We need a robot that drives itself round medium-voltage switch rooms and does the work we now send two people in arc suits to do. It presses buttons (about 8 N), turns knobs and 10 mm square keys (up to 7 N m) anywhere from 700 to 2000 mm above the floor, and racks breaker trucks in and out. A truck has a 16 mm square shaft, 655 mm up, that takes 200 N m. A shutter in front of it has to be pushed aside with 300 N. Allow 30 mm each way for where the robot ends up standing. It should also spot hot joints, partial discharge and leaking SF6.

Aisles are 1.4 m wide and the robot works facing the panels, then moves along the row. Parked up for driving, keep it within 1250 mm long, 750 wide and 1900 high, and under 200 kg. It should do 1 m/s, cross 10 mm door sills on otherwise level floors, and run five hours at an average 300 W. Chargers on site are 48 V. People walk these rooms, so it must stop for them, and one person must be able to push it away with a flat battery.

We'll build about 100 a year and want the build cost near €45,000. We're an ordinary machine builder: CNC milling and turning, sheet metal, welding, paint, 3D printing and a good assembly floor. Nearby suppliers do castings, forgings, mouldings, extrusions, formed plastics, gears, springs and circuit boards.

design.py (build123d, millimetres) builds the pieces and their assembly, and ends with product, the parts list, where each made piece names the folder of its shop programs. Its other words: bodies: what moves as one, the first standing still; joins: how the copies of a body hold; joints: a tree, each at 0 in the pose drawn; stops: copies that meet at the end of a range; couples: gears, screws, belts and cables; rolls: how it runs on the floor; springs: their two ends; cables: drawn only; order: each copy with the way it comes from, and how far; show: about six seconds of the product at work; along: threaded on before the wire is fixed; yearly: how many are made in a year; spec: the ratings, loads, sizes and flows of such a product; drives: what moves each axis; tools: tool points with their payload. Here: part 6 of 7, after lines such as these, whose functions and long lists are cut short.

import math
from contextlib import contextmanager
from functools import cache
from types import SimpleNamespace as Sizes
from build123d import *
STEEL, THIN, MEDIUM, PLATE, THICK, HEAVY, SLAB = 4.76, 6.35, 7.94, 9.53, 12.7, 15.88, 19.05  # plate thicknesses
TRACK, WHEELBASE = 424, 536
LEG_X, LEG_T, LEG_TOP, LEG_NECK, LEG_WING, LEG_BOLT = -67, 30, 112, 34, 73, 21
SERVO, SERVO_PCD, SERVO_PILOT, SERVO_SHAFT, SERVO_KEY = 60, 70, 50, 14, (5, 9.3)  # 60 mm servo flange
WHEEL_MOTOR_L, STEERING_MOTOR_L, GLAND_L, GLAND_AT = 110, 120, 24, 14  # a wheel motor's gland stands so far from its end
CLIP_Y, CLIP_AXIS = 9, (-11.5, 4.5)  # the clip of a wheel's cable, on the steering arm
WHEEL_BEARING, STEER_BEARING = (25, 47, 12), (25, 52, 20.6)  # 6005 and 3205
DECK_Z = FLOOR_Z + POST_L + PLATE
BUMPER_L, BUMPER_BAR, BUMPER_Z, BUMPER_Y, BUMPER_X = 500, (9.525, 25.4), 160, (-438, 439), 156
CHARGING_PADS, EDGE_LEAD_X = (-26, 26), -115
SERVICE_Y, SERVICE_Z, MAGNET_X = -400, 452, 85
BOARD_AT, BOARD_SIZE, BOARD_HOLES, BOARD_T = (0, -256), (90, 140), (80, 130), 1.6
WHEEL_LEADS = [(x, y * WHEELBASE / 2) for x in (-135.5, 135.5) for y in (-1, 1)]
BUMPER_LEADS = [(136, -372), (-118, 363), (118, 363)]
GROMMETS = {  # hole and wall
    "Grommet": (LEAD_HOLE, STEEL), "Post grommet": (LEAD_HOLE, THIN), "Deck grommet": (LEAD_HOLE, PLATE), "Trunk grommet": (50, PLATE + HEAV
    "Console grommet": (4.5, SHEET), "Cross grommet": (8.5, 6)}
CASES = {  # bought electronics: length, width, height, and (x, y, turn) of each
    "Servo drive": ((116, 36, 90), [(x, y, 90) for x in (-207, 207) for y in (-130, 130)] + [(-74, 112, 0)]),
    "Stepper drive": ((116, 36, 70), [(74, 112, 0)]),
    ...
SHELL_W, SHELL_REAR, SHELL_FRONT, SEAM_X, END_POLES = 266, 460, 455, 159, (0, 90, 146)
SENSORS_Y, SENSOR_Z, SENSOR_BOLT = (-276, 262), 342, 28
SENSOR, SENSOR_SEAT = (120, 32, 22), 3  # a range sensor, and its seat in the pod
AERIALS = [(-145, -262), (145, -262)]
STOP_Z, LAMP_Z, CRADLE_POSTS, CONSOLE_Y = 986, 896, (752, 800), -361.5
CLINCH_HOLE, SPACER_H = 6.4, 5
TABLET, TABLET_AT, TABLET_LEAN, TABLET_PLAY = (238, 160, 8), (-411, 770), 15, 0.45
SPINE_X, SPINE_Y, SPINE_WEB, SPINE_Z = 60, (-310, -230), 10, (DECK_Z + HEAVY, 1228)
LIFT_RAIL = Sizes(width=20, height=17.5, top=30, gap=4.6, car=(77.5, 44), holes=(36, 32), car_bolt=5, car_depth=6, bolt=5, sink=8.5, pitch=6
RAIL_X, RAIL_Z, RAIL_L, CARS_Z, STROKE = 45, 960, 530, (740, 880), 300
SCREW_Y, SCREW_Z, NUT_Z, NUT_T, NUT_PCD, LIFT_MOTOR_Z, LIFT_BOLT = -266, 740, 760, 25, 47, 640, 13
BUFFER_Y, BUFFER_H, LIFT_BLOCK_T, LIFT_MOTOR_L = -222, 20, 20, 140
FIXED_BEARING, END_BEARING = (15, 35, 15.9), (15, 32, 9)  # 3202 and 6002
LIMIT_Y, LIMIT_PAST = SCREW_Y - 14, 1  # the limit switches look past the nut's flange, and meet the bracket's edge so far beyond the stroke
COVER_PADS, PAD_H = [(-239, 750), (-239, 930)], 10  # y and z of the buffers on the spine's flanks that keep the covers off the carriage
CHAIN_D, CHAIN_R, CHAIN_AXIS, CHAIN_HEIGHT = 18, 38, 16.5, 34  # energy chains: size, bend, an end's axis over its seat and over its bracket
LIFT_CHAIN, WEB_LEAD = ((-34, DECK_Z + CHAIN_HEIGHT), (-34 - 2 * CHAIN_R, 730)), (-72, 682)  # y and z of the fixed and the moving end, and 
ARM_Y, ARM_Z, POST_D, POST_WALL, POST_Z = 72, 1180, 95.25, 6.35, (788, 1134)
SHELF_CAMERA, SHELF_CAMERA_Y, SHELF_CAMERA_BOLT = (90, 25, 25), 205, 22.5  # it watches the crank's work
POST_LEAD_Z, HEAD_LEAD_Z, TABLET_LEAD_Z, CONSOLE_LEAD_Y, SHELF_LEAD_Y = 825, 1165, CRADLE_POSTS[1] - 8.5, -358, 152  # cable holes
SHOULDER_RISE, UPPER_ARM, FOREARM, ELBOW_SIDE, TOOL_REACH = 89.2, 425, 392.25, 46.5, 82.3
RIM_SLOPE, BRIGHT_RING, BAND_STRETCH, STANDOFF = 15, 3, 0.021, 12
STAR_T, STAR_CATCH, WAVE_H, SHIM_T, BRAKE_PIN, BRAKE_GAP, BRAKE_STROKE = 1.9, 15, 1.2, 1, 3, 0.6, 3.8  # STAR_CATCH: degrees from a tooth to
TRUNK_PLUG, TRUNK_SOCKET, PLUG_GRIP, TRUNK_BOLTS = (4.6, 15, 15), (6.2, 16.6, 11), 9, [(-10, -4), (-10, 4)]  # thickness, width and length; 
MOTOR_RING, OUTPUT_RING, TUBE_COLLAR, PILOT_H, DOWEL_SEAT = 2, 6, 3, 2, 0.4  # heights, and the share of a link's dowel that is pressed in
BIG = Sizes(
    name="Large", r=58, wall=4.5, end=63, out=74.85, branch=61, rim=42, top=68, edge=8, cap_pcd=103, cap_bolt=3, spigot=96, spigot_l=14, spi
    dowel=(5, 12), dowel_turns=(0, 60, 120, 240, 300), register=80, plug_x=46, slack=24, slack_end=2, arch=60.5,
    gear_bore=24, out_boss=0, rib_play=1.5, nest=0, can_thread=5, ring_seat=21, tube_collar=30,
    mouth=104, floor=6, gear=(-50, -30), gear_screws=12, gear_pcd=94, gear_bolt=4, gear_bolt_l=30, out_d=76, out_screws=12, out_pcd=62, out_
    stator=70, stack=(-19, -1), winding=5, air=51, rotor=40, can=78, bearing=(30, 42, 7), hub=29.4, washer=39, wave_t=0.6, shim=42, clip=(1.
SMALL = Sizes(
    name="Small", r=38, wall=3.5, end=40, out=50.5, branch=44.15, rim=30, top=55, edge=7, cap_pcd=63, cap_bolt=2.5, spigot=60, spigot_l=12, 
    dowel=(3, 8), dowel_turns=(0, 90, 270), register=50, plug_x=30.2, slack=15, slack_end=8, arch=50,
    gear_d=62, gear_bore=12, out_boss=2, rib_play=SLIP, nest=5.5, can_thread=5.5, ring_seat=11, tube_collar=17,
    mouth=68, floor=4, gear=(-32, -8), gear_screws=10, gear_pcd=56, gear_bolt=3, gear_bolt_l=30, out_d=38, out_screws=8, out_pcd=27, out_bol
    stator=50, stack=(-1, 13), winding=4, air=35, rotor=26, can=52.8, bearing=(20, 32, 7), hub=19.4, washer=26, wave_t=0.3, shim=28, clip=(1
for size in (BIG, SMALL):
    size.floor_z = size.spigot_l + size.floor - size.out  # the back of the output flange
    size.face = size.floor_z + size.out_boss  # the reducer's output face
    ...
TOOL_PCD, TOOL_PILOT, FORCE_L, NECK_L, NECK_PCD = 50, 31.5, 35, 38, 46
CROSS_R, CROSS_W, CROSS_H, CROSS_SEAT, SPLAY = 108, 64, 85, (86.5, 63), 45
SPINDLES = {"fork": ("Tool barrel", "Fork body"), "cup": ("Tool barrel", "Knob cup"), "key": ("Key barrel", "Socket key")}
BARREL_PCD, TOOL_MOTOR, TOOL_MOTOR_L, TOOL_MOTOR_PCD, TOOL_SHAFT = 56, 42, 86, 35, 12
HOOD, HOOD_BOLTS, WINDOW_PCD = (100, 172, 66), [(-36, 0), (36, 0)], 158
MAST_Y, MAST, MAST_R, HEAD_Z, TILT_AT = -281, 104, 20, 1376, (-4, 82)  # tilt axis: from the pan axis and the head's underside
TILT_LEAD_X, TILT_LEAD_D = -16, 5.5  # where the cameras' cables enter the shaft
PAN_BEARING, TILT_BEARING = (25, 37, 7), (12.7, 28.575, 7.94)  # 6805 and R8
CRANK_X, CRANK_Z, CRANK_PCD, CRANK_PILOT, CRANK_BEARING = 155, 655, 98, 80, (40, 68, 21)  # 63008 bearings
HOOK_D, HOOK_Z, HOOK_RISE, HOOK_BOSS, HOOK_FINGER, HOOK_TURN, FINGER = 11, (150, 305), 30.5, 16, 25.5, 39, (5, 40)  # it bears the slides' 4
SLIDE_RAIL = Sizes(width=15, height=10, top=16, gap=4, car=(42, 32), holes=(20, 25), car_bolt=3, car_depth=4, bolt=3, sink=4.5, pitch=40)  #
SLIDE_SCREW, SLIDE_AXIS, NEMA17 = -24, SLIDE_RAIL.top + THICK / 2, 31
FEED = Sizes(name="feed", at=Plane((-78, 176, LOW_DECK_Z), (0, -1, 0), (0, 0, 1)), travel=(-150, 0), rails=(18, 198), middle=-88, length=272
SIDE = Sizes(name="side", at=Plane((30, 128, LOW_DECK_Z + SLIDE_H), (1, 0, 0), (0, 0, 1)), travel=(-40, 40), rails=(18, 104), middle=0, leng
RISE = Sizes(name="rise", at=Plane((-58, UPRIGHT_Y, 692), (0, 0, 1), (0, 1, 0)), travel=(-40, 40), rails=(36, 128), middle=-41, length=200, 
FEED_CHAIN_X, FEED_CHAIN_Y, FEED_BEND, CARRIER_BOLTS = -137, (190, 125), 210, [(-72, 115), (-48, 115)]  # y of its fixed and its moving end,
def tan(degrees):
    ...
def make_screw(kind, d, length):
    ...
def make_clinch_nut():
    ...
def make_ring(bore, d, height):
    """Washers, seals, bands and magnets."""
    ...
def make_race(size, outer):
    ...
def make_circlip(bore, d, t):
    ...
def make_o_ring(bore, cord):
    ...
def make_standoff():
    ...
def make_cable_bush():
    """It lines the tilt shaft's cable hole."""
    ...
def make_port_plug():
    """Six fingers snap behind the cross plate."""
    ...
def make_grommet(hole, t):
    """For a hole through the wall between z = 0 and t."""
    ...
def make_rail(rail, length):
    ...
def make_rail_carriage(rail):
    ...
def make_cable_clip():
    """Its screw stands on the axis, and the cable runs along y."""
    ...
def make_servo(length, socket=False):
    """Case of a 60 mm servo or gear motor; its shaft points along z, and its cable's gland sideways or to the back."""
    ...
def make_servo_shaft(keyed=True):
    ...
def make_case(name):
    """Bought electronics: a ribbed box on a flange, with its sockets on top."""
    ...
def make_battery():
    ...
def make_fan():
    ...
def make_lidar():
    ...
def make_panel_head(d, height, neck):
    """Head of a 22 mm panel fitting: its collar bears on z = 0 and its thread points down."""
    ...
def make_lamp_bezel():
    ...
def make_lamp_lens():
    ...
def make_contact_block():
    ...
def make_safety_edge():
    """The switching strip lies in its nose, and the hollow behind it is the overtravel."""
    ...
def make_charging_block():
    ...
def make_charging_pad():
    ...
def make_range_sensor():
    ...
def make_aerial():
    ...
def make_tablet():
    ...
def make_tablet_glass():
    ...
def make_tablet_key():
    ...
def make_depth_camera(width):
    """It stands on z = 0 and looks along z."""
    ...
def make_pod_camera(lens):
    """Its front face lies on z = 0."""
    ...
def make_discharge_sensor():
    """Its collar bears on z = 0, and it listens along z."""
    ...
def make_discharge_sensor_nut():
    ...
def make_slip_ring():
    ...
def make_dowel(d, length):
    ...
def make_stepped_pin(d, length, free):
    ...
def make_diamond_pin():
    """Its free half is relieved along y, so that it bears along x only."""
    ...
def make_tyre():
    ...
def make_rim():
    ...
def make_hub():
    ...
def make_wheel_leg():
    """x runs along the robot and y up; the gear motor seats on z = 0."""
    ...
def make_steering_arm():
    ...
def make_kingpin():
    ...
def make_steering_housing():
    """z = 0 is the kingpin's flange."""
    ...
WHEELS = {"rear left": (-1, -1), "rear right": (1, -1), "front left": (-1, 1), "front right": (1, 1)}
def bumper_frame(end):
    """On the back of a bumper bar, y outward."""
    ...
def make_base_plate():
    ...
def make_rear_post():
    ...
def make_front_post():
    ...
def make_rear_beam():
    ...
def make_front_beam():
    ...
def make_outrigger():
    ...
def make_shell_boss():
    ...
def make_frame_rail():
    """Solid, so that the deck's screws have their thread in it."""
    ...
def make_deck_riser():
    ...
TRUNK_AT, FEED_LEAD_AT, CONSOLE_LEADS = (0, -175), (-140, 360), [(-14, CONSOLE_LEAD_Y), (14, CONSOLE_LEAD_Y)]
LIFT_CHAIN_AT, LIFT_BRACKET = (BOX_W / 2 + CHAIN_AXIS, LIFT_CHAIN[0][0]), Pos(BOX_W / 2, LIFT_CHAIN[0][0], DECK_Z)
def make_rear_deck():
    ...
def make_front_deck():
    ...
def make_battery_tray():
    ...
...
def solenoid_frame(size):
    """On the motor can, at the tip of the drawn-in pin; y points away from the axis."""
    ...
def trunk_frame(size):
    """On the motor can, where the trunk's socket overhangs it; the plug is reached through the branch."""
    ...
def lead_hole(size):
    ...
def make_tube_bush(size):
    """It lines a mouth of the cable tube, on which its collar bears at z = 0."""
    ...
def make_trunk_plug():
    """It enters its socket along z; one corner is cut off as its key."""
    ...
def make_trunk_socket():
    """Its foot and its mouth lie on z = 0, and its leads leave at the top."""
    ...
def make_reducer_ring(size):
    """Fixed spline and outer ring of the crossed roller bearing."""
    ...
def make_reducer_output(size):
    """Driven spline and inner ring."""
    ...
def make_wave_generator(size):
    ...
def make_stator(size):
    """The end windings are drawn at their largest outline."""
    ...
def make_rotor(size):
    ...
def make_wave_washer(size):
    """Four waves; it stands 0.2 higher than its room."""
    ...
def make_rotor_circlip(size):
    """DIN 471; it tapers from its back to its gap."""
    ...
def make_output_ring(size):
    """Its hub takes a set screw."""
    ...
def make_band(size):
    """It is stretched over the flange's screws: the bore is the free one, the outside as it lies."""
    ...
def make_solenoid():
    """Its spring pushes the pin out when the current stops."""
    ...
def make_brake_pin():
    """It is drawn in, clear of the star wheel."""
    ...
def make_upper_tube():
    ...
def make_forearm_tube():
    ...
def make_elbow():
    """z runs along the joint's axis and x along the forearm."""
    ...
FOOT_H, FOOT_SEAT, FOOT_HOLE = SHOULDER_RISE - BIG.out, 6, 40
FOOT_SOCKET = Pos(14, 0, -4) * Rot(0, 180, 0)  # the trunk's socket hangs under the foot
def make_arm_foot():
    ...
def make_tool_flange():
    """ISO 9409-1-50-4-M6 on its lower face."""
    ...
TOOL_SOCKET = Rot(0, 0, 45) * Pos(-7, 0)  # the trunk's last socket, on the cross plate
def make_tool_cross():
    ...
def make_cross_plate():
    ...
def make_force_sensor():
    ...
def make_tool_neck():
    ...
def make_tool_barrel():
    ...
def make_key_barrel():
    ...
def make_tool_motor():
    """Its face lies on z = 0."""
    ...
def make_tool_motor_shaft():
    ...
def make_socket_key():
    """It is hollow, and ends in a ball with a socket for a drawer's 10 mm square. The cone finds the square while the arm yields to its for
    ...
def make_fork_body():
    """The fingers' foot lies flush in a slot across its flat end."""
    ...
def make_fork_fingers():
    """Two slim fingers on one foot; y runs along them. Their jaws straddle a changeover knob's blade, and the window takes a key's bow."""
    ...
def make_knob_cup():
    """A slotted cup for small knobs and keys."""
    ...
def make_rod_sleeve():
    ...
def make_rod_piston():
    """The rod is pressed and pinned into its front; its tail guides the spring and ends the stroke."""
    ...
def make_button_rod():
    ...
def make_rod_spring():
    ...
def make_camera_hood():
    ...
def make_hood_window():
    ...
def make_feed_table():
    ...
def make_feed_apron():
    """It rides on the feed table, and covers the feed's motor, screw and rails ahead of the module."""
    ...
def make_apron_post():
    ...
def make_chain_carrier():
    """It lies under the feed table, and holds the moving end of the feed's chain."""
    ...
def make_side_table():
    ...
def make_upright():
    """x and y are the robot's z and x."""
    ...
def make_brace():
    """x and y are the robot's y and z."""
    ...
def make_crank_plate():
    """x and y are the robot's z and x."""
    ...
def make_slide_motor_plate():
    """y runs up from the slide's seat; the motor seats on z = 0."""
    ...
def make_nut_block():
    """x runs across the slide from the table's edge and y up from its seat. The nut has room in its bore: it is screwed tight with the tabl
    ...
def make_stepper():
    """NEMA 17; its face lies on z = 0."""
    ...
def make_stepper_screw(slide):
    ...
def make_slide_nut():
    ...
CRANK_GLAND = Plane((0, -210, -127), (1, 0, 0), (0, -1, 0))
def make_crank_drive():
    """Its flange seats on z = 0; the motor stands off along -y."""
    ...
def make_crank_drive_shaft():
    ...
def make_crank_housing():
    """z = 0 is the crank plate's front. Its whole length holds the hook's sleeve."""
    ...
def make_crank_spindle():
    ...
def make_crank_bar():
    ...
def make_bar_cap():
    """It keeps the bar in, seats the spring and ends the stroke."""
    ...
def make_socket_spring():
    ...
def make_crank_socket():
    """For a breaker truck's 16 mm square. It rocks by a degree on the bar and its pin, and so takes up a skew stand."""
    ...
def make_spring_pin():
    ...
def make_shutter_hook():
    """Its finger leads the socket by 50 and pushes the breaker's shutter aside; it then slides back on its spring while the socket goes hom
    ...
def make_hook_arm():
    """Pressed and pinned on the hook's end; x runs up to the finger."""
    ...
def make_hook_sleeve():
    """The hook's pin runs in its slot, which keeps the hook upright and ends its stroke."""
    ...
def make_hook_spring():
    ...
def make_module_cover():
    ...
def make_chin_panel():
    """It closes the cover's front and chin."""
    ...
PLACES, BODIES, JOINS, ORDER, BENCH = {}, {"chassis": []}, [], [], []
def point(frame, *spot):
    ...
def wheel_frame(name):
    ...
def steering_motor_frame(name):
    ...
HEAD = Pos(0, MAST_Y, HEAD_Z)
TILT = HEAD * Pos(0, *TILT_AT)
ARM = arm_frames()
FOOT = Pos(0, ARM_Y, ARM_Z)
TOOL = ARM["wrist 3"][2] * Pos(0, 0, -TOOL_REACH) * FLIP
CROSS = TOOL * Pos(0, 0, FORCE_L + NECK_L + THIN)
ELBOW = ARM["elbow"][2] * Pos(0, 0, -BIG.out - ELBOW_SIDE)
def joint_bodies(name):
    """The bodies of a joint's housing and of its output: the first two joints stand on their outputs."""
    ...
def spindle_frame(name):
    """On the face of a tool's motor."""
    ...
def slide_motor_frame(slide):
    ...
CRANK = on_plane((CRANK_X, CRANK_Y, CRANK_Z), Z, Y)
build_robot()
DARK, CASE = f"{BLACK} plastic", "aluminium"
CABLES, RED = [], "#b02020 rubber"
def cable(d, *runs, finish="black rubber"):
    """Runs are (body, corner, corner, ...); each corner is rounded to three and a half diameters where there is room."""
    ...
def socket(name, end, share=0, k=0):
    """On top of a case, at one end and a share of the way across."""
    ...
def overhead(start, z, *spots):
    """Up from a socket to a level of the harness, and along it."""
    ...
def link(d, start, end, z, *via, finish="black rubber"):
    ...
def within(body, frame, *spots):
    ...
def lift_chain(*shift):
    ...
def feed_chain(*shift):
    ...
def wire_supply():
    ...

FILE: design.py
def wire_base():
    link(4, socket("Computer", -1, 1), socket("Radio switch", 1, 1), 385)
    link(4, socket("Computer", 1, -1), socket("Arm controller", 1, 1), 398)
    link(3, socket("Computer", 1, 1), socket("Gas sensor", -1, -1), 385)
    link(3, socket("Safety relay", 1, -1), socket("Arm controller", 1, -1), 415)
    bus = [socket("Servo drive", -1, 1, k) for k in (0, 1, 4)] + [socket("Stepper drive", -1, 1), socket("Computer", 1, 0)] + [socket("Servo drive", -1, 1, k) for k in (3, 2)]
    for a, b, via in zip(bus, bus[1:], ([], [], [], [], [(135, 170), (135, 95)], [])):
        link(3, a, b, 440, *via)
    cable(4, overhead(socket("Radio switch", 1, 0), 370, (-20, 335)), ("chassis", (-13, 352, 370)))  # lidar
    for k, (x, y) in enumerate(AERIALS):
        cable(3, overhead(socket("Radio switch", -1, k), 425, (-80 + 6 * k, 230), (-110 + 6 * k, -190), (x, y)), ("chassis", (x, y, DECK_Z - 9)))
    for k, (name, (s, t)) in enumerate(sorted(WHEELS.items(), key=lambda item: item[1])):
        (x, y), unit = WHEEL_LEADS[k], wheel_frame(name)
        link(6, socket("Servo drive", 1, 1, k), point(steering_motor_frame(name), 0, 0, -STEERING_MOTOR_L - GLAND_L), 462)
        clip, gland_at, lead = (LEG_X - CLIP_AXIS[1], CLIP_Y + CLIP_AXIS[0]), LEG_X - WHEEL_MOTOR_L + GLAND_AT, abs(x) - TRACK / 2
        loop = within("chassis", unit, (lead, 0, 166), (-100, -85, 166), (-62, -85, 146))  # 200 long from grommet to clip, which are 130 apart at either lock
        leg = within(f"{name} leg", unit, (*clip, 146), (*clip, 85), (-74, -42, 50), (-80, -42, 0), (-110, -84, 0), (gland_at, -84, 0), (gland_at, -SERVO / 2 - GLAND_L, 0))
        cable(6, overhead(socket("Servo drive", 1, -1, k), 416, (s * 180, t * 185), (x, y)), loop, leg)


def wire_safety():
    relay, release = (lambda end, share: socket("Safety relay", end, share)), (lambda end, share: socket("Brake release", end, share))
    for share, z in ((0.7, 370), (0.2, 376)):  # the lidar's outputs, and the lines that select its field
        cable(3, overhead(relay(-1, share), z + 42, (105, -180), (125, 200), (20, 320)), ("chassis", (18, 335, z + 2), (13, 352, z)))
    link(3, socket("Computer", 1, -0.6), relay(1, -0.7), 422, (112, 150), (112, -180))
    for s in (-1, 1):
        for y in SENSORS_Y:  # CAN and supply from the computer, the safe outputs to the relay
            for start, via, lane in ((socket("Computer", s, math.copysign(0.5, y)), 180, -1.6), (relay(1, 0.3 * s + math.copysign(0.1, y)), -180, 1.6)):
                run = [(s * 140 + lane, v) for v in dict.fromkeys((via, math.copysign(180, y)))] + [(s * 160, 312 + lane)] * (y > 0)
                cable(3, overhead(start, 424, *run, (s * 238, y + 12 + lane)), ("chassis", (s * 250, y + lane, 414), (s * 250, y + lane, SENSOR_Z), (s * (SHELL_W + SENSOR_SEAT), y + lane, SENSOR_Z)))
    for start, via, lane in ((socket("Computer", 1, 0.25), [(126, 150), (126, -180)], -1.6), (relay(-1, -0.7), [], 1.6)):  # the same for the rear sensor, through the service panel's window
        cable(3, overhead(start, 424, *via, (lane, -350)), ("chassis", (lane, -350, 385), (lane, 16 - SHELL_REAR, 385), (lane, 16 - SHELL_REAR, SENSOR_Z), (lane, -SHELL_REAR - SENSOR_SEAT, SENSOR_Z)))
    for end, (x, y) in enumerate(BUMPER_LEADS[:2]):
        cable(4, overhead(relay(-1, 2 * end - 1), 418, *([(-124, -180)] if end else []), (x, y)), ("chassis", (x, y, 230)), within("chassis", bumper_frame(end), (EDGE_LEAD_X, -28, 0), (EDGE_LEAD_X, BUMPER_BAR[0], 0)))
    for k, (x, y, _) in enumerate(CASES["Servo drive"][1][:4]):
        via = [(math.copysign(128, x), v) for v in ((-205,) if y < 0 else (-190, 60))]
        link(5, relay(1, 0.85 - 0.1 * k), socket("Servo drive", -1, -1, k), 436, *via)  # encoder signals, safe torque off and the logic's supply
        link(3, release(1, 0.5 * k - 0.5), socket("Servo drive", -1, 0, k), 444, (-110, -310), *via)  # to the wheel brake's terminals
    link(5, relay(1, 0.45), socket("Servo drive", -1, -1, 4), 448, (60, -180), (60, 70))  # safe torque off and the logic's supply of lift and crank
    link(3, socket("Servo drive", 1, -0.34, 4), socket("Stepper drive", -1, 0), 395)  # safe torque off, on to the slides
    link(3, socket("Breaker", -1, 1), release(-1, 1), 430, (-134, 330), (-134, -360))
    link(3, socket("Contactor", -1, -1), release(-1, 0), 398, (-126, -362))
    x = SERVICE_FITTINGS["Release switch"]
    cable(3, overhead(release(1, -1), 412, (x, -390)), ("chassis", (x, -390, SERVICE_Z - 15)))
    link(3, release(-1, -1), relay(-1, 0), 424, (-110, -345))  # on through spare cores to the stop and start buttons


def wire_column():
    (x, y), (left, lead_y), (right, _) = TRUNK_AT, *CONSOLE_LEADS
    cable(9, overhead(socket("Servo drive", 1, -1, 4), 442, (0, SCREW_Y)), ("chassis", (0, SCREW_Y, LIFT_MOTOR_Z - LIFT_MOTOR_L - GLAND_L)))
    for k, (_, z) in enumerate(LIMITS):  # out through the gusset's window, clear of the carriage
        cable(3, overhead(socket("Servo drive", 1, 0.5 * k, 4), 452, (x + 6 * k, y)), ("chassis", (x + 6 * k, y, 586 + 4 * k), (40, -214, 586 + 4 * k), (69, -214, 586 + 4 * k), (69, -220 - 4 * k, 685), (69, -251 - 4 * k, 715), (69, -251 - 4 * k, z - 25), (SPINE_X + 4, LIMIT_Y + 3, z)))
    for k, z in enumerate((STOP_Z, LAMP_Z)):
        s = 1 - 2 * k
        cable(4, overhead(socket("Safety relay", -1, 0.4 * s), 478, (30, -315), (right + 3 * s, lead_y + 2)), ("chassis", (right + 3 * s, lead_y + 2, 580), (21 * s, -335, 700), (21 * s, -335, z - 50), (8 * s, -335, z - 20)))
    mast = lambda u, v: ("chassis", (left + u, lead_y + v, 560), (u - 42, -340 + v, 680), (u - 42, -340 + v, HEAD_LEAD_Z - 60), (u, -340, HEAD_LEAD_Z + v), (u, MAST_Y, HEAD_LEAD_Z + v), (u, MAST_Y, POST_SHOULDER - 44))
    cable(6, overhead(socket("Stepper drive", 1, 0), 452, (45, -200), (0, -290)), ("chassis", (-22, -320, 492), (left - 3.7, lead_y, 492)), mast(-3.7, 0))
    for share, v in ((-0.5, 3.8), (0.5, -3.8)):  # an Ethernet link for each camera
        cable(4, overhead(socket("Radio switch", -1, share), 457, (v - 80, 200), (v - 94, -180)), ("chassis", (v - 50, -320, 482), (left + 1.2, lead_y + v, 482)), mast(1.2, v))
    cable(3, overhead(socket("Breaker", -1, 0.3, 1), 456, (130, 335), (100, -180)), ("chassis", (30, -320, 484), (left + 4.5, lead_y, 484)), mast(4.5, 0))
    cable(4, overhead(socket("Radio switch", 1, 0.5), 446, (-32, -80)), ("chassis", (-32, -80, 620), (-62, -60, 760), (-62, -60, 1060), (-62, SHELF_LEAD_Y, 1060), (0, SHELF_LEAD_Y, 1060)),
          within("chassis", SHELF_EYE, (0, SHELF_LEAD_Y - SHELF_CAMERA_Y, -16), (0, -SHELF_CAMERA[1] / 2, -16)))
    dock = TABLET_AT[0] + (TABLET_LEAD_Z - TABLET_AT[1]) * tan(TABLET_LEAN)
    cable(3, overhead(socket("Breaker", -1, 1, 1), 459, (134, 339), (104, -184)), ("chassis", (34, -324, 488), (right, lead_y - 4, 488), (right, lead_y - 4, 570), (0, -340, 680), (0, -340, TABLET_LEAD_Z), (0, dock, TABLET_LEAD_Z)))
    ring = ("pan", (0, MAST_Y, POST_SHOULDER + 2))
    cable(3, ring, within("pan", HEAD, (0, 0, 69), (0, -45, 69), (0, -45, HEAD_DECK + 28.5)))
    cable(3, ring, within("pan", HEAD, (0, 0, 69), (0, -40, 72), (13, -45, 80)))
    for s, pod in ((1, TILT), (-1, TILT * Rot(0, 180, 0))):
        side = POD_MIDDLE + LENS_X - 22
        channel = ("pan", (2.6 * s, MAST_Y, POST_SHOULDER + 2))
        cable(2, channel, within("pan", HEAD, (2.6 * s, 0, 68), (s - 14, 24, 68)), within("tilt", TILT, (TILT_LEAD_X + s, 24, 0), (TILT_LEAD_X + s, 0, 0), (s * side, 0, 0)))
        cable(2, within("tilt", pod, (POD_MIDDLE + EAR_X, POD_FRONT - 24, 0), (POD_MIDDLE + EAR_X, 20, 0), (POD_MIDDLE + EAR_X, 20, 16), (side, 20, 16)))


def over_board(name, lane):
    """From a joint's socket up past its board, over it, and down its cable tube."""
    (size, at, out), (case, output) = ARM[name], joint_bodies(name)
    x, arch = size.plug_x, size.arch
    return within(case, at, (x, lane, size.can_top + TRUNK_SOCKET[2]), (x, lane, arch), (0, lane, arch)), within(output, out, (0, lane, size.gear[1]))


def slack_turn(size, body, frame, lane):
    """From the axis once round the inside of a spigot whose shoulder lies on the frame."""
    r = size.slack + lane
    return within(body, frame, *((x, y, -1) for x, y in ((0, lane), (r, lane), (r, -r), (-r, -r), (-r, r), (size.slack_end, r))))

def into_plug(body, frame, lane, straight=8):
    return within(body, frame, (0, -lane, -PLUG_GRIP - straight), (0, -lane, -PLUG_GRIP))


def into_branch(name, lane):
    (size, at, _), case = ARM[name], joint_bodies(name)[0]
    return slack_turn(size, case, at * branch_frame(size), lane), into_plug(case, at * trunk_frame(size), lane)


def backward(*runs):
    return [(run[0], *run[:0:-1]) for run in runs[::-1]]


def wire_arm():
    (x, y), (web_y, web_z), splice = LIFT_CHAIN_AT, WEB_LEAD, (0, 0, 30)
    first, last, flange = FOOT * FOOT_SOCKET, CROSS * TOOL_SOCKET, ARM["wrist 3"][2] * Pos(0, 0, -SMALL.out)
    cable(CHAIN_D, *lift_chain(0, 0, 0), finish=DARK)
    leads = {"CAN": (1.4, -3.2, socket("Arm controller", 1, -0.1)), "plus": (2.1, -1.4, socket("Arm controller", 1, 0.3)),
             "minus": (2.1, 0.75, socket("Arm controller", 1, 0.1)), "Ethernet": (2.1, 2.9, socket("Radio switch", 1, -0.5))}
    for lead, (d, lane, start) in leads.items():
        box = ("lift", (x + lane, LIFT_CHAIN[1][0], web_z + lane), (x + lane, web_y, web_z + lane), (lane, web_y, web_z + lane), (lane, -25, web_z + 40), (lane, -25, POST_LEAD_Z), (lane, ARM_Y, POST_LEAD_Z))
        post = within("lift", FOOT, *((lane, 30 * (-1) ** k, 35 * k - 220) for k in range(5))), within("lift", first, (0, lane, 35), (0, lane, TRUNK_SOCKET[2]))  # slack to lift the foot off
        end = [(0, 1, CROSS_H - 20), (0, 1, CROSS_H + HOOD[2] - 32)] if lead == "Ethernet" else [splice]
        lengths = [
            (overhead(start, 458, (x + lane, y)), *lift_chain(lane, 0, 0), box, *post),
            (*over_board("base", lane), slack_turn(BIG, "lift", FOOT * Pos(0, 0, FOOT_H), lane), into_plug("lift", first, -lane)),
            (*over_board("shoulder", lane), *into_branch("base", lane)),
            (*backward(*into_branch("shoulder", lane)), *into_branch("elbow", lane)),
            (*over_board("elbow", lane), within("forearm", ELBOW, (0, lane, 30), (30, lane, 0)), *into_branch("wrist 1", lane)),
            (*over_board("wrist 1", lane), *into_branch("wrist 2", lane)),
            (*over_board("wrist 2", lane), *into_branch("wrist 3", lane)),
            (*over_board("wrist 3", lane), slack_turn(SMALL, "tool", flange, lane), within("tool", flange, (0, lane, -11), (0, lane, SMALL.out - TOOL_REACH - FORCE_L - 5)), into_plug("tool", last, lane))]
        for runs in lengths:
            cable(d, *runs, finish=RED if lead == "plus" else "black rubber")
        cable(d, within("tool", last, (0, lane, TRUNK_SOCKET[2]), (0, lane, 20)), within("tool", CROSS, *end), finish=RED if lead == "plus" else "black rubber")
    cable(2, within("tool", CROSS, splice, (0, -2, CROSS_H - 20), (0, -2, CROSS_H + HOOD[2] - 32)))  # the camera's supply
    cable(2, within("tool", CROSS, splice, (5, 5, 0)), within("tool", TOOL, (4, 0, FORCE_L), (8, 0, 24)))  # force sensor
    for name in SPINDLES:
        cable(3, within("tool", CROSS, splice), within("tool", spindle_frame(name), (0, 0, -TOOL_MOTOR_L - 15), (0, 0, -TOOL_MOTOR_L)))
    for name, (size, at, _) in ARM.items():
        body, (x, y), plug, top = joint_bodies(name)[0], lead_hole(size), size.board / 2 - 6, size.board_z + BOARD_T
        cable(2, within(body, at, (size.plug_x, 6, size.can_top + TRUNK_SOCKET[2]), (size.plug_x, 6, size.arch - 4.5), (plug, -3, size.arch - 4.5), (plug, -3, top)), finish=RED)  # its tap
        cable(3, within(body, at, (x, y, size.stack[1] + size.winding), (x, y, size.board_z)), finish=RED)
        cable(1.5, within(body, at * solenoid_frame(size), (0, 2, 9), (0, 2, STANDOFF)))


def wire_module():
    motor = lambda slide, *spot: point(slide_motor_frame(slide) * Pos(0, SLIDE_AXIS), *spot)
    cable(CHAIN_D, *feed_chain(0, 0, 0), finish=DARK)
    cable(4, overhead(socket("Stepper drive", 1, 1), 430, (-60, 300), FEED_LEAD_AT), ("chassis", (*FEED_LEAD_AT, 512), motor(FEED, -21, -4, -30)))

    def chained(start, dx, dz):
        fixed, moving = feed_chain(dx, 0, dz)
        x, _, z = fixed[1]
        return overhead(start, z, (-95, 85), (x, 85)), fixed, (*moving, (x, FEED_CHAIN_Y[1] - 18, moving[1].Z))

    cable(4, *chained(socket("Stepper drive", 1, 0.5), 5, -2.5), ("feed", (-118, 92, 530), motor(SIDE, -8, -8, -56)))
    cable(4, *chained(socket("Stepper drive", 1, -1), 5, 2.5), ("feed", (-122, 94, 545), (-120, 100, 600)), ("side", (-160, 170, 620), (-150, 290, 590), motor(RISE, -21, 0, -34)))
    gland_at = CRANK * Pos(0, 0, -THICK) * CRANK_GLAND.location
    cable(10, *chained(socket("Servo drive", 1, 1, 4), -3, 0), ("feed", (-128, 88, 545), (-120, 96, 620)), ("side", (-150, 125, 715), (-175, 170, 690)), within("rise", gland_at, (0, 0, 95), (0, 0, GLAND_L)))


for wire in (wire_supply, wire_base, wire_safety, wire_column, wire_arm, wire_module):
    wire()

if __name__ == "__main__":
    assembly = Compound(children=[
        PLACES["Base plate"][0] * make_base_plate(),  # Base plate-1
        *[at * make_rear_post() for at in PLACES["Rear post"]],  # Rear post
        *[at * make_frame_rail() for at in PLACES["Frame rail"]],  # Frame rail
        *[at * make_front_post() for at in PLACES["Front post"]],  # Front post
        *[at * make_rear_beam() for at in PLACES["Rear beam"]],  # Rear beam
        *[at * make_outrigger() for at in PLACES["Outrigger"]],  # Outrigger
        *[at * make_front_beam() for at in PLACES["Front beam"]],  # Front beam
        *[at * make_grommet(*GROMMETS["Grommet"]) for at in PLACES["Grommet"]],  # Grommet
        PLACES["Battery tray"][0] * make_battery_tray(),  # Battery tray-1
        *[at * make_steering_housing() for at in PLACES["Steering housing"]],  # Steering housing
        *[at * make_race(STEER_BEARING, True) for at in PLACES["Steering bearing outer ring"]],  # Steering bearing outer ring
        *[at * make_race(STEER_BEARING, False) for at in PLACES["Steering bearing inner ring"]],  # Steering bearing inner ring
        *[at * make_circlip(46, 55, 2) for at in PLACES["Bore circlip 52"]],  # Bore circlip 52
        *[at * make_ring(35, 52, 7) for at in PLACES["Steering seal"]],  # Steering seal
        *[at * make_kingpin() for at in PLACES["Kingpin"]],  # Kingpin
        *[at * make_circlip(23.9, 30, 1.2) for at in PLACES["Circlip 25"]],  # Circlip 25
        *[at * make_steering_arm() for at in PLACES["Steering arm"]],  # Steering arm
        *[at * make_wheel_leg() for at in PLACES["Wheel leg"]],  # Wheel leg
        *[at * make_race(WHEEL_BEARING, True) for at in PLACES["Wheel bearing outer ring"]],  # Wheel bearing outer ring
        *[at * make_race(WHEEL_BEARING, False) for at in PLACES["Wheel bearing inner ring"]],  # Wheel bearing inner ring
        *[at * make_hub() for at in PLACES["Hub"]],  # Hub
        *[at * make_servo(WHEEL_MOTOR_L, True) for at in PLACES["Wheel motor"]],  # Wheel motor
        *[at * make_servo_shaft() for at in PLACES["Wheel motor shaft"]],  # Wheel motor shaft
        *[at * make_cable_clip() for at in PLACES["Cable clip"]],  # Cable clip
        *[at * make_rim() for at in PLACES["Rim"]],  # Rim
        *[at * make_tyre() for at in PLACES["Tyre"]],  # Tyre
        *[at * make_servo(STEERING_MOTOR_L) for at in PLACES["Steering motor"]],  # Steering motor
        *[at * make_servo_shaft() for at in PLACES["Steering motor shaft"]],  # Steering motor shaft
        *[at * make_case("Servo drive") for at in PLACES["Servo drive"]],  # Servo drive
        PLACES["Stepper drive"][0] * make_case("Stepper drive"),  # Stepper drive-1
        PLACES["Arm controller"][0] * make_case("Arm controller"),  # Arm controller-1
        PLACES["Computer"][0] * make_case("Computer"),  # Computer-1
        PLACES["Converter 24 V"][0] * make_case("Converter 24 V"),  # Converter 24 V-1
        PLACES["Converter 12 V"][0] * make_case("Converter 12 V"),  # Converter 12 V-1
        *[at * make_case("Contactor") for at in PLACES["Contactor"]],  # Contactor
        PLACES["Safety relay"][0] * make_case("Safety relay"),  # Safety relay-1
        PLACES["Brake release"][0] * make_case("Brake release"),  # Brake release-1
        PLACES["Radio switch"][0] * make_case("Radio switch"),  # Radio switch-1
        PLACES["Gas sensor"][0] * make_case("Gas sensor"),  # Gas sensor-1
        *[at * make_case("Breaker") for at in PLACES["Breaker"]],  # Breaker
        *[at * make_fan() for at in PLACES["Fan"]],  # Fan
        *[at * make_standoff() for at in PLACES["Standoff"]],  # Standoff
        PLACES["Power board"][0] * make_power_board(),  # Power board-1
        PLACES["Service panel"][0] * make_service_panel(),  # Service panel-1
        PLACES["Main switch"][0] * make_panel_head(30, 26, 4),  # Main switch-1
        PLACES["Main switch block"][0] * make_contact_block(),  # Main switch block-1
        PLACES["Fuse holder"][0] * make_panel_head(28, 20, 4),  # Fuse holder-1
        PLACES["Fuse holder block"][0] * make_contact_block(),  # Fuse holder block-1
        PLACES["Release switch"][0] * make_panel_head(28, 22, 4),  # Release switch-1
        PLACES["Release switch block"][0] * make_contact_block(),  # Release switch block-1
        PLACES["Service socket"][0] * make_panel_head(28, 20, 4),  # Service socket-1
        PLACES["Service socket block"][0] * make_contact_block(),  # Service socket block-1
        PLACES["Lidar bracket"][0] * make_lidar_bracket(),  # Lidar bracket-1
        PLACES["Lidar"][0] * make_lidar(),  # Lidar-1
        PLACES["Left skirt"][0] * make_left_skirt(),  # Left skirt-1
        PLACES["Right skirt"][0] * make_right_skirt(),  # Right skirt-1
        *[at * make_skirt_strap() for at in PLACES["Skirt strap"]],  # Skirt strap
        *[at * make_skirt_block() for at in PLACES["Skirt block"]],  # Skirt block
        *[at * make_shell_boss() for at in PLACES["Shell boss"]],  # Shell boss
        *[at * make_rear_stay() for at in PLACES["Rear stay"]],  # Rear stay
        *[at * make_front_stay() for at in PLACES["Front stay"]],  # Front stay
        PLACES["Front deck"][0] * make_front_deck(),  # Front deck-1
        *[at * make_chain_bracket() for at in PLACES["Chain bracket"]],  # Chain bracket
        *[at * make_chain_end() for at in PLACES["Chain end"]],  # Chain end
        PLACES["Deck riser"][0] * make_deck_riser(),  # Deck riser-1
        PLACES["Rear deck"][0] * make_rear_deck(),  # Rear deck-1
        *[at * make_grommet(*GROMMETS["Deck grommet"]) for at in PLACES["Deck grommet"]],  # Deck grommet
        *[at * make_rail(SLIDE_RAIL, FEED.length) for at in PLACES["Long slide rail"]],  # Long slide rail
        PLACES["Feed table"][0] * make_feed_table(),  # Feed table-1
        *[at * make_rail_carriage(SLIDE_RAIL) for at in PLACES["Slide rail block"]],  # Slide rail block
        *[at * make_slide_motor_plate() for at in PLACES["Slide motor plate"]],  # Slide motor plate
        *[at * make_stepper() for at in PLACES["Slide motor"]],  # Slide motor
        PLACES["Long slide screw"][0] * make_stepper_screw(FEED),  # Long slide screw-1
        *[at * make_nut_block() for at in PLACES["Nut block"]],  # Nut block
        *[at * make_slide_nut() for at in PLACES["Slide nut"]],  # Slide nut
        *[at * make_rail(SLIDE_RAIL, SIDE.length) for at in PLACES["Short slide rail"]],  # Short slide rail
        PLACES["Side table"][0] * make_side_table(),  # Side table-1
        *[at * make_stepper_screw(SIDE) for at in PLACES["Short slide screw"]],  # Short slide screw
        PLACES["Upright"][0] * make_upright(),  # Upright-1
        PLACES["Brace"][0] * make_brace(),  # Brace-1
        PLACES["Crank plate"][0] * make_crank_plate(),  # Crank plate-1
        PLACES["Crank housing"][0] * make_crank_housing(),  # Crank housing-1
        *[at * make_race(CRANK_BEARING, True) for at in PLACES["Crank bearing outer ring"]],  # Crank bearing outer ring
        *[at * make_race(CRANK_BEARING, False) for at in PLACES["Crank bearing inner ring"]],  # Crank bearing inner ring
        PLACES["Crank spindle"][0] * make_crank_spindle(),  # Crank spindle-1
        PLACES["Circlip 40"][0] * make_circlip(37.5, 48, 1.75),  # Circlip 40-1
        PLACES["Crank bar"][0] * make_crank_bar(),  # Crank bar-1
        PLACES["Bar cap"][0] * make_bar_cap(),  # Bar cap-1
        PLACES["Crank socket"][0] * make_crank_socket(),  # Crank socket-1
        PLACES["Spring pin"][0] * make_spring_pin(),  # Spring pin-1
        PLACES["Socket spring"][0] * make_socket_spring(),  # Socket spring-1
        PLACES["Hook sleeve"][0] * make_hook_sleeve(),  # Hook sleeve-1
        PLACES["Shutter hook"][0] * make_shutter_hook(),  # Shutter hook-1
        PLACES["Hook arm"][0] * make_hook_arm(),  # Hook arm-1
        PLACES["Hook finger"][0] * make_dowel(*FINGER),  # Hook finger-1
        PLACES["Diamond pin"][0] * make_diamond_pin(),  # Diamond pin-1
        PLACES["Hook spring"][0] * make_hook_spring(),  # Hook spring-1
        PLACES["Crank drive"][0] * make_crank_drive(),  # Crank drive-1
        PLACES["Crank drive shaft"][0] * make_crank_drive_shaft(),  # Crank drive shaft-1
        PLACES["Chain carrier"][0] * make_chain_carrier(),  # Chain carrier-1
        *[at * make_module_block() for at in PLACES["Module block"]],  # Module block
        *[at * make_panel_block() for at in PLACES["Panel block"]],  # Panel block
        PLACES["Feed apron"][0] * make_feed_apron(),  # Feed apron-1
        *[at * make_apron_post() for at in PLACES["Apron post"]],  # Apron post
        PLACES["Module cover"][0] * make_module_cover(),  # Module cover-1
        PLACES["Chin panel"][0] * make_chin_panel(),  # Chin panel-1
        *[at * make_clinch_nut() for at in PLACES["Clinch nut"]],  # Clinch nut
        PLACES["Spine"][0] * make_spine(),  # Spine-1
        *[at * make_rail(LIFT_RAIL, RAIL_L) for at in PLACES["Lift rail"]],  # Lift rail
        PLACES["Lift screw"][0] * make_lift_screw(),  # Lift screw-1
        PLACES["Lift nut"][0] * make_lift_nut(),  # Lift nut-1
        PLACES["Nut bracket"][0] * make_nut_bracket(),  # Nut bracket-1
        PLACES["Fixed block"][0] * make_fixed_block(),  # Fixed block-1
        PLACES["Fixed bearing outer ring"][0] * make_race(FIXED_BEARING, True),  # Fixed bearing outer ring-1
        PLACES["Fixed bearing inner ring"][0] * make_race(FIXED_BEARING, False),  # Fixed bearing inner ring-1
        PLACES["Bearing cap"][0] * make_bearing_cap(),  # Bearing cap-1
        *[at * make_buffer(BUFFER_H) for at in PLACES["Buffer"]],  # Buffer
        *[at * make_buffer(PAD_H) for at in PLACES["Cover buffer"]],  # Cover buffer
        PLACES["Nut spacer"][0] * make_ring(15.1, 20, 5),  # Nut spacer-1
        PLACES["Lock nut"][0] * make_lock_nut(),  # Lock nut-1
        PLACES["Coupling"][0] * make_coupling(),  # Coupling-1
        PLACES["End block"][0] * make_end_block(),  # End block-1
        PLACES["End bearing outer ring"][0] * make_race(END_BEARING, True),  # End bearing outer ring-1
        PLACES["End bearing inner ring"][0] * make_race(END_BEARING, False),  # End bearing inner ring-1
        PLACES["Lift motor plate"][0] * make_lift_motor_plate(),  # Lift motor plate-1
        PLACES["Lift motor"][0] * make_servo(LIFT_MOTOR_L),  # Lift motor-1
        PLACES["Lift motor shaft"][0] * make_servo_shaft(False),  # Lift motor shaft-1
        *[at * make_limit_switch() for at in PLACES["Limit switch"]],  # Limit switch
        *[at * make_rail_carriage(LIFT_RAIL) for at in PLACES["Lift rail block"]],  # Lift rail block
        PLACES["Lift carriage"][0] * make_lift_carriage(),  # Lift carriage-1
        PLACES["Lift post"][0] * make_lift_post(),  # Lift post-1
        PLACES["Pedestal"][0] * make_pedestal(),  # Pedestal-1
        PLACES["Lift cap"][0] * make_lift_cap(),  # Lift cap-1
        PLACES["Lift floor"][0] * make_lift_floor(),  # Lift floor-1
        *[at * make_lift_web() for at in PLACES["Lift web"]],  # Lift web
        PLACES["Lift flange"][0] * make_lift_flange(),  # Lift flange-1
        PLACES["Post grommet"][0] * make_grommet(*GROMMETS["Post grommet"]),  # Post grommet-1
        PLACES["Spine foot"][0] * make_spine_foot(),  # Spine foot-1
        PLACES["Spine top"][0] * make_spine_top(),  # Spine top-1
        PLACES["Trunk grommet"][0] * make_grommet(*GROMMETS["Trunk grommet"]),  # Trunk grommet-1
        *[at * make_gusset() for at in PLACES["Gusset"]],  # Gusset
        PLACES["Console"][0] * make_console(),  # Console-1
        PLACES["Console grommet"][0] * make_grommet(*GROMMETS["Console grommet"]),  # Console grommet-1
        PLACES["Stop button"][0] * make_panel_head(42, 36, 6.5),  # Stop button-1
        PLACES["Stop button block"][0] * make_contact_block(),  # Stop button block-1
        PLACES["Start button"][0] * make_lamp_bezel(),  # Start button-1
        PLACES["Start button lens"][0] * make_lamp_lens(),  # Start button lens-1
        PLACES["Start button block"][0] * make_contact_block(),  # Start button block-1
        PLACES["Left column"][0] * make_left_column(),  # Left column-1
        *[at * make_cover_block() for at in PLACES["Cover block"]],  # Cover block
        *[at * make_ring(4.3, 8, SPACER_H) for at in PLACES["Spacer"]],  # Spacer
        PLACES["Right column"][0] * make_right_column(),  # Right column-1
        PLACES["Shelf mount"][0] * make_shelf_mount(),  # Shelf mount-1
        PLACES["Stereo camera"][0] * make_depth_camera(90),  # Stereo camera-1
        PLACES["Shelf camera"][0] * make_shelf_camera(),  # Shelf camera-1
        *[at * make_aerial() for at in PLACES["Aerial"]],  # Aerial
        PLACES["Cradle"][0] * make_cradle(),  # Cradle-1
        PLACES["Tablet"][0] * make_tablet(),  # Tablet-1
        PLACES["Tablet glass"][0] * make_tablet_glass(),  # Tablet glass-1
        PLACES["Tablet key"][0] * make_tablet_key(),  # Tablet key-1
        PLACES["Pan post"][0] * make_pan_post(),  # Pan post-1
        PLACES["Slip ring"][0] * make_slip_ring(),  # Slip ring-1
        PLACES["Mast"][0] * make_mast(),  # Mast-1
        PLACES["Head base"][0] * make_head_base(),  # Head base-1
        *[at * make_race(PAN_BEARING, True) for at in PLACES["Pan bearing outer ring"]],  # Pan bearing outer ring
        *[at * make_race(PAN_BEARING, False) for at in PLACES["Pan bearing inner ring"]],  # Pan bearing inner ring
        *[at * make_worm_case() for at in PLACES["Worm drive"]],  # Worm drive
        *[at * make_worm_output() for at in PLACES["Worm output"]],  # Worm output
        *[at * make_head_cheek() for at in PLACES["Head cheek"]],  # Head cheek
        *[at * make_race(TILT_BEARING, True) for at in PLACES["Tilt bearing outer ring"]],  # Tilt bearing outer ring
        *[at * make_race(TILT_BEARING, False) for at in PLACES["Tilt bearing inner ring"]],  # Tilt bearing inner ring
        PLACES["Tilt shaft"][0] * make_tilt_shaft(),  # Tilt shaft-1
        PLACES["Cable bush"][0] * make_cable_bush(),  # Cable bush-1
        PLACES["Head front"][0] * make_head_front(),  # Head front-1
        PLACES["Head rear"][0] * make_head_rear(),  # Head rear-1
        *[at * make_pod() for at in PLACES["Pod"]],  # Pod
        *[at * make_pod_bezel() for at in PLACES["Pod bezel"]],  # Pod bezel
        *[at * make_discharge_sensor() for at in PLACES["Discharge sensor"]],  # Discharge sensor
        *[at * make_discharge_sensor_nut() for at in PLACES["Discharge sensor nut"]],  # Discharge sensor nut
        PLACES["Zoom camera"][0] * make_pod_camera(36),  # Zoom camera-1
        PLACES["Thermal camera"][0] * make_pod_camera(30),  # Thermal camera-1
        PLACES["Arm foot"][0] * make_arm_foot(),  # Arm foot-1
        *[at * make_large_joint_housing() for at in PLACES["Large joint housing"]],  # Large joint housing
        *[at * make_reducer_ring(BIG) for at in PLACES["Large reducer"]],  # Large reducer
        *[at * make_reducer_output(BIG) for at in PLACES["Large reducer output"]],  # Large reducer output
        *[at * make_wave_generator(BIG) for at in PLACES["Large wave generator"]],  # Large wave generator
        *[at * make_large_rotor_shaft() for at in PLACES["Large rotor shaft"]],  # Large rotor shaft
        *[at * make_rotor(BIG) for at in PLACES["Large rotor"]],  # Large rotor
        *[at * make_large_motor_can() for at in PLACES["Large motor can"]],  # Large motor can
        *[at * make_race(BIG.bearing, True) for at in PLACES["Large rotor bearing outer ring"]],  # Large rotor bearing outer ring
        *[at * make_race(BIG.bearing, False) for at in PLACES["Large rotor bearing inner ring"]],  # Large rotor bearing inner ring
        *[at * make_stator(BIG) for at in PLACES["Large stator"]],  # Large stator
        *[at * make_large_output_flange() for at in PLACES["Large output flange"]],  # Large output flange
        *[at * make_o_ring(BIG.mouth - 2.5, 1.5) for at in PLACES["Large seal"]],  # Large seal
        *[at * make_large_cable_tube() for at in PLACES["Large cable tube"]],  # Large cable tube
        *[at * make_tube_bush(BIG) for at in PLACES["Large tube bush"]],  # Large tube bush
        *[at * make_trunk_socket() for at in PLACES["Trunk socket"]],  # Trunk socket
        *[at * make_trunk_plug() for at in PLACES["Trunk plug"]],  # Trunk plug
        *[at * make_large_brake_collar() for at in PLACES["Large brake collar"]],  # Large brake collar
        *[at * make_large_star_wheel() for at in PLACES["Large star wheel"]],  # Large star wheel
        *[at * make_wave_washer(BIG) for at in PLACES["Large wave washer"]],  # Large wave washer
        *[at * make_ring(BIG.bearing[0], BIG.shim, SHIM_T) for at in PLACES["Large shim ring"]],  # Large shim ring
        *[at * make_rotor_circlip(BIG) for at in PLACES["Circlip 30"]],  # Circlip 30
        *[at * make_ring(BIG.hub, BIG.rings[0], MOTOR_RING) for at in PLACES["Large motor encoder ring"]],  # Large motor encoder ring
        *[at * make_solenoid() for at in PLACES["Brake solenoid"]],  # Brake solenoid
        *[at * make_brake_pin() for at in PLACES["Brake pin"]],  # Brake pin
        *[at * make_large_drive_board() for at in PLACES["Large drive board"]],  # Large drive board
        *[at * make_output_ring(BIG) for at in PLACES["Large output encoder ring"]],  # Large output encoder ring
        *[at * make_large_joint_cap() for at in PLACES["Large joint cap"]],  # Large joint cap
        *[at * make_band(BIG) for at in PLACES["Large band"]],  # Large band
        PLACES["Upper tube"][0] * make_upper_tube(),  # Upper tube-1

        *[at * make_large_tube_collar() for at in PLACES["Large tube collar"]],  # Large tube collar
        PLACES["Forearm tube"][0] * make_forearm_tube(),  # Forearm tube-1
        PLACES["Small tube collar"][0] * make_small_tube_collar(),  # Small tube collar-1
        PLACES["Elbow"][0] * make_elbow(),  # Elbow-1
        *[at * make_small_joint_housing() for at in PLACES["Small joint housing"]],  # Small joint housing
        *[at * make_reducer_ring(SMALL) for at in PLACES["Small reducer"]],  # Small reducer
        *[at * make_reducer_output(SMALL) for at in PLACES["Small reducer output"]],  # Small reducer output
        *[at * make_wave_generator(SMALL) for at in PLACES["Small wave generator"]],  # Small wave generator
        *[at * make_small_rotor_shaft() for at in PLACES["Small rotor shaft"]],  # Small rotor shaft
        *[at * make_rotor(SMALL) for at in PLACES["Small rotor"]],  # Small rotor
        *[at * make_small_motor_can() for at in PLACES["Small motor can"]],  # Small motor can
        *[at * make_race(SMALL.bearing, True) for at in PLACES["Small rotor bearing outer ring"]],  # Small rotor bearing outer ring
        *[at * make_race(SMALL.bearing, False) for at in PLACES["Small rotor bearing inner ring"]],  # Small rotor bearing inner ring
        *[at * make_stator(SMALL) for at in PLACES["Small stator"]],  # Small stator
        *[at * make_small_output_flange() for at in PLACES["Small output flange"]],  # Small output flange
        *[at * make_o_ring(SMALL.mouth - 2.5, 1.5) for at in PLACES["Small seal"]],  # Small seal
        *[at * make_small_cable_tube() for at in PLACES["Small cable tube"]],  # Small cable tube
        *[at * make_tube_bush(SMALL) for at in PLACES["Small tube bush"]],  # Small tube bush
        *[at * make_small_brake_collar() for at in PLACES["Small brake collar"]],  # Small brake collar
        *[at * make_small_star_wheel() for at in PLACES["Small star wheel"]],  # Small star wheel
        *[at * make_wave_washer(SMALL) for at in PLACES["Small wave washer"]],  # Small wave washer
        *[at * make_ring(SMALL.bearing[0], SMALL.shim, SHIM_T) for at in PLACES["Small shim ring"]],  # Small shim ring
        *[at * make_rotor_circlip(SMALL) for at in PLACES["Circlip 20"]],  # Circlip 20
        *[at * make_ring(SMALL.hub, SMALL.rings[0], MOTOR_RING) for at in PLACES["Small motor encoder ring"]],  # Small motor encoder ring
        *[at * make_small_drive_board() for at in PLACES["Small drive board"]],  # Small drive board
        *[at * make_output_ring(SMALL) for at in PLACES["Small output encoder ring"]],  # Small output encoder ring
        *[at * make_small_joint_cap() for at in PLACES["Small joint cap"]],  # Small joint cap
        *[at * make_band(SMALL) for at in PLACES["Small band"]],  # Small band
        PLACES["Tool flange"][0] * make_tool_flange(),  # Tool flange-1
        PLACES["Force sensor"][0] * make_force_sensor(),  # Force sensor-1
        PLACES["Tool neck"][0] * make_tool_neck(),  # Tool neck-1
        PLACES["Cross plate"][0] * make_cross_plate(),  # Cross plate-1
        *[at * make_port_plug() for at in PLACES["Port plug"]],  # Port plug
        PLACES["Tool cross"][0] * make_tool_cross(),  # Tool cross-1
        PLACES["Cross grommet"][0] * make_grommet(*GROMMETS["Cross grommet"]),  # Cross grommet-1
        *[at * make_tool_barrel() for at in PLACES["Tool barrel"]],  # Tool barrel
        *[at * make_tool_motor() for at in PLACES["Tool motor"]],  # Tool motor
        *[at * make_tool_motor_shaft() for at in PLACES["Tool motor shaft"]],  # Tool motor shaft
        PLACES["Key barrel"][0] * make_key_barrel(),  # Key barrel-1
        PLACES["Fork body"][0] * make_fork_body(),  # Fork body-1
        PLACES["Fork fingers"][0] * make_fork_fingers(),  # Fork fingers-1
        PLACES["Knob cup"][0] * make_knob_cup(),  # Knob cup-1
        PLACES["Socket key"][0] * make_socket_key(),  # Socket key-1
        PLACES["Rod sleeve"][0] * make_rod_sleeve(),  # Rod sleeve-1
        PLACES["Rod piston"][0] * make_rod_piston(),  # Rod piston-1
        PLACES["Button rod"][0] * make_button_rod(),  # Button rod-1
        PLACES["Rod spring"][0] * make_rod_spring(),  # Rod spring-1
        PLACES["Camera hood"][0] * make_camera_hood(),  # Camera hood-1
        PLACES["Hood window"][0] * make_hood_window(),  # Hood window-1
        PLACES["Left shell"][0] * make_left_shell(),  # Left shell-1
        *[at * make_sensor_pod() for at in PLACES["Sensor pod"]],  # Sensor pod
        *[at * make_range_sensor() for at in PLACES["Range sensor"]],  # Range sensor
        PLACES["Right shell"][0] * make_right_shell(),  # Right shell-1
        PLACES["Front shell"][0] * make_front_shell(),  # Front shell-1
        PLACES["Rear shell"][0] * make_rear_shell(),  # Rear shell-1
        PLACES["Hatch"][0] * make_hatch(),  # Hatch-1
        *[at * make_hinge_block() for at in PLACES["Hinge block"]],  # Hinge block
        *[at * make_ring(0, 10, 3) for at in PLACES["Magnet"]],  # Magnet
        PLACES["Battery"][0] * make_battery(),  # Battery-1
        PLACES["Battery door"][0] * make_battery_door(),  # Battery door-1
        *[at * make_bumper_bracket() for at in PLACES["Bumper bracket"]],  # Bumper bracket
        *[at * make_bumper_bar() for at in PLACES["Bumper bar"]],  # Bumper bar
        *[at * make_safety_edge() for at in PLACES["Safety edge"]],  # Safety edge
        PLACES["Charging block"][0] * make_charging_block(),  # Charging block-1
        *[at * make_charging_pad() for at in PLACES["Charging pad"]],  # Charging pad
        *[at * make_screw("Button", 3, 8) for at in PLACES["Button screw M3x8"]],  # Button screw M3x8
        *[at * make_screw("Button", 3, 30) for at in PLACES["Button screw M3x30"]],  # Button screw M3x30
        *[at * make_screw("Button", 4, 10) for at in PLACES["Button screw M4x10"]],  # Button screw M4x10
        *[at * make_screw("Button", 4, 16) for at in PLACES["Button screw M4x16"]],  # Button screw M4x16
        *[at * make_screw("Button", 5, 10) for at in PLACES["Button screw M5x10"]],  # Button screw M5x10
        *[at * make_screw("Button", 5, 16) for at in PLACES["Button screw M5x16"]],  # Button screw M5x16
        *[at * make_screw("Button", 6, 12) for at in PLACES["Button screw M6x12"]],  # Button screw M6x12
        *[at * make_screw("Button", 6, 16) for at in PLACES["Button screw M6x16"]],  # Button screw M6x16
        *[at * make_screw("Button", 6, 20) for at in PLACES["Button screw M6x20"]],  # Button screw M6x20
        PLACES["Dowel 2x10"][0] * make_dowel(2, 10),  # Dowel 2x10-1
        PLACES["Dowel 3x12"][0] * make_dowel(3, 12),  # Dowel 3x12-1
        PLACES["Dowel 3x16"][0] * make_dowel(3, 16),  # Dowel 3x16-1
        *[at * make_dowel(4, 16) for at in PLACES["Dowel 4x16"]],  # Dowel 4x16
        *[at * make_dowel(4, 20) for at in PLACES["Dowel 4x20"]],  # Dowel 4x20
        *[at * make_stepped_pin(*BIG.dowel, BIG.dowel_free) for at in PLACES["Large link pin"]],  # Large link pin
        *[at * make_stepped_pin(*SMALL.dowel, SMALL.dowel_free) for at in PLACES["Small link pin"]],  # Small link pin
        *[at * make_dowel(6, 20) for at in PLACES["Dowel 6x20"]],  # Dowel 6x20
        *[at * make_dowel(6, 24) for at in PLACES["Dowel 6x24"]],  # Dowel 6x24
        *[at * make_screw("Cap", 2, 5) for at in PLACES["Screw M2x5"]],  # Screw M2x5
        *[at * make_screw("Cap", 2.5, 8) for at in PLACES["Screw M2.5x8"]],  # Screw M2.5x8
        *[at * make_screw("Cap", 2.5, 10) for at in PLACES["Screw M2.5x10"]],  # Screw M2.5x10
        *[at * make_screw("Cap", 3, 6) for at in PLACES["Screw M3x6"]],  # Screw M3x6
        *[at * make_screw("Cap", 3, 8) for at in PLACES["Screw M3x8"]],  # Screw M3x8
        *[at * make_screw("Cap", 3, 10) for at in PLACES["Screw M3x10"]],  # Screw M3x10
        *[at * make_screw("Cap", 3, 12) for at in PLACES["Screw M3x12"]],  # Screw M3x12
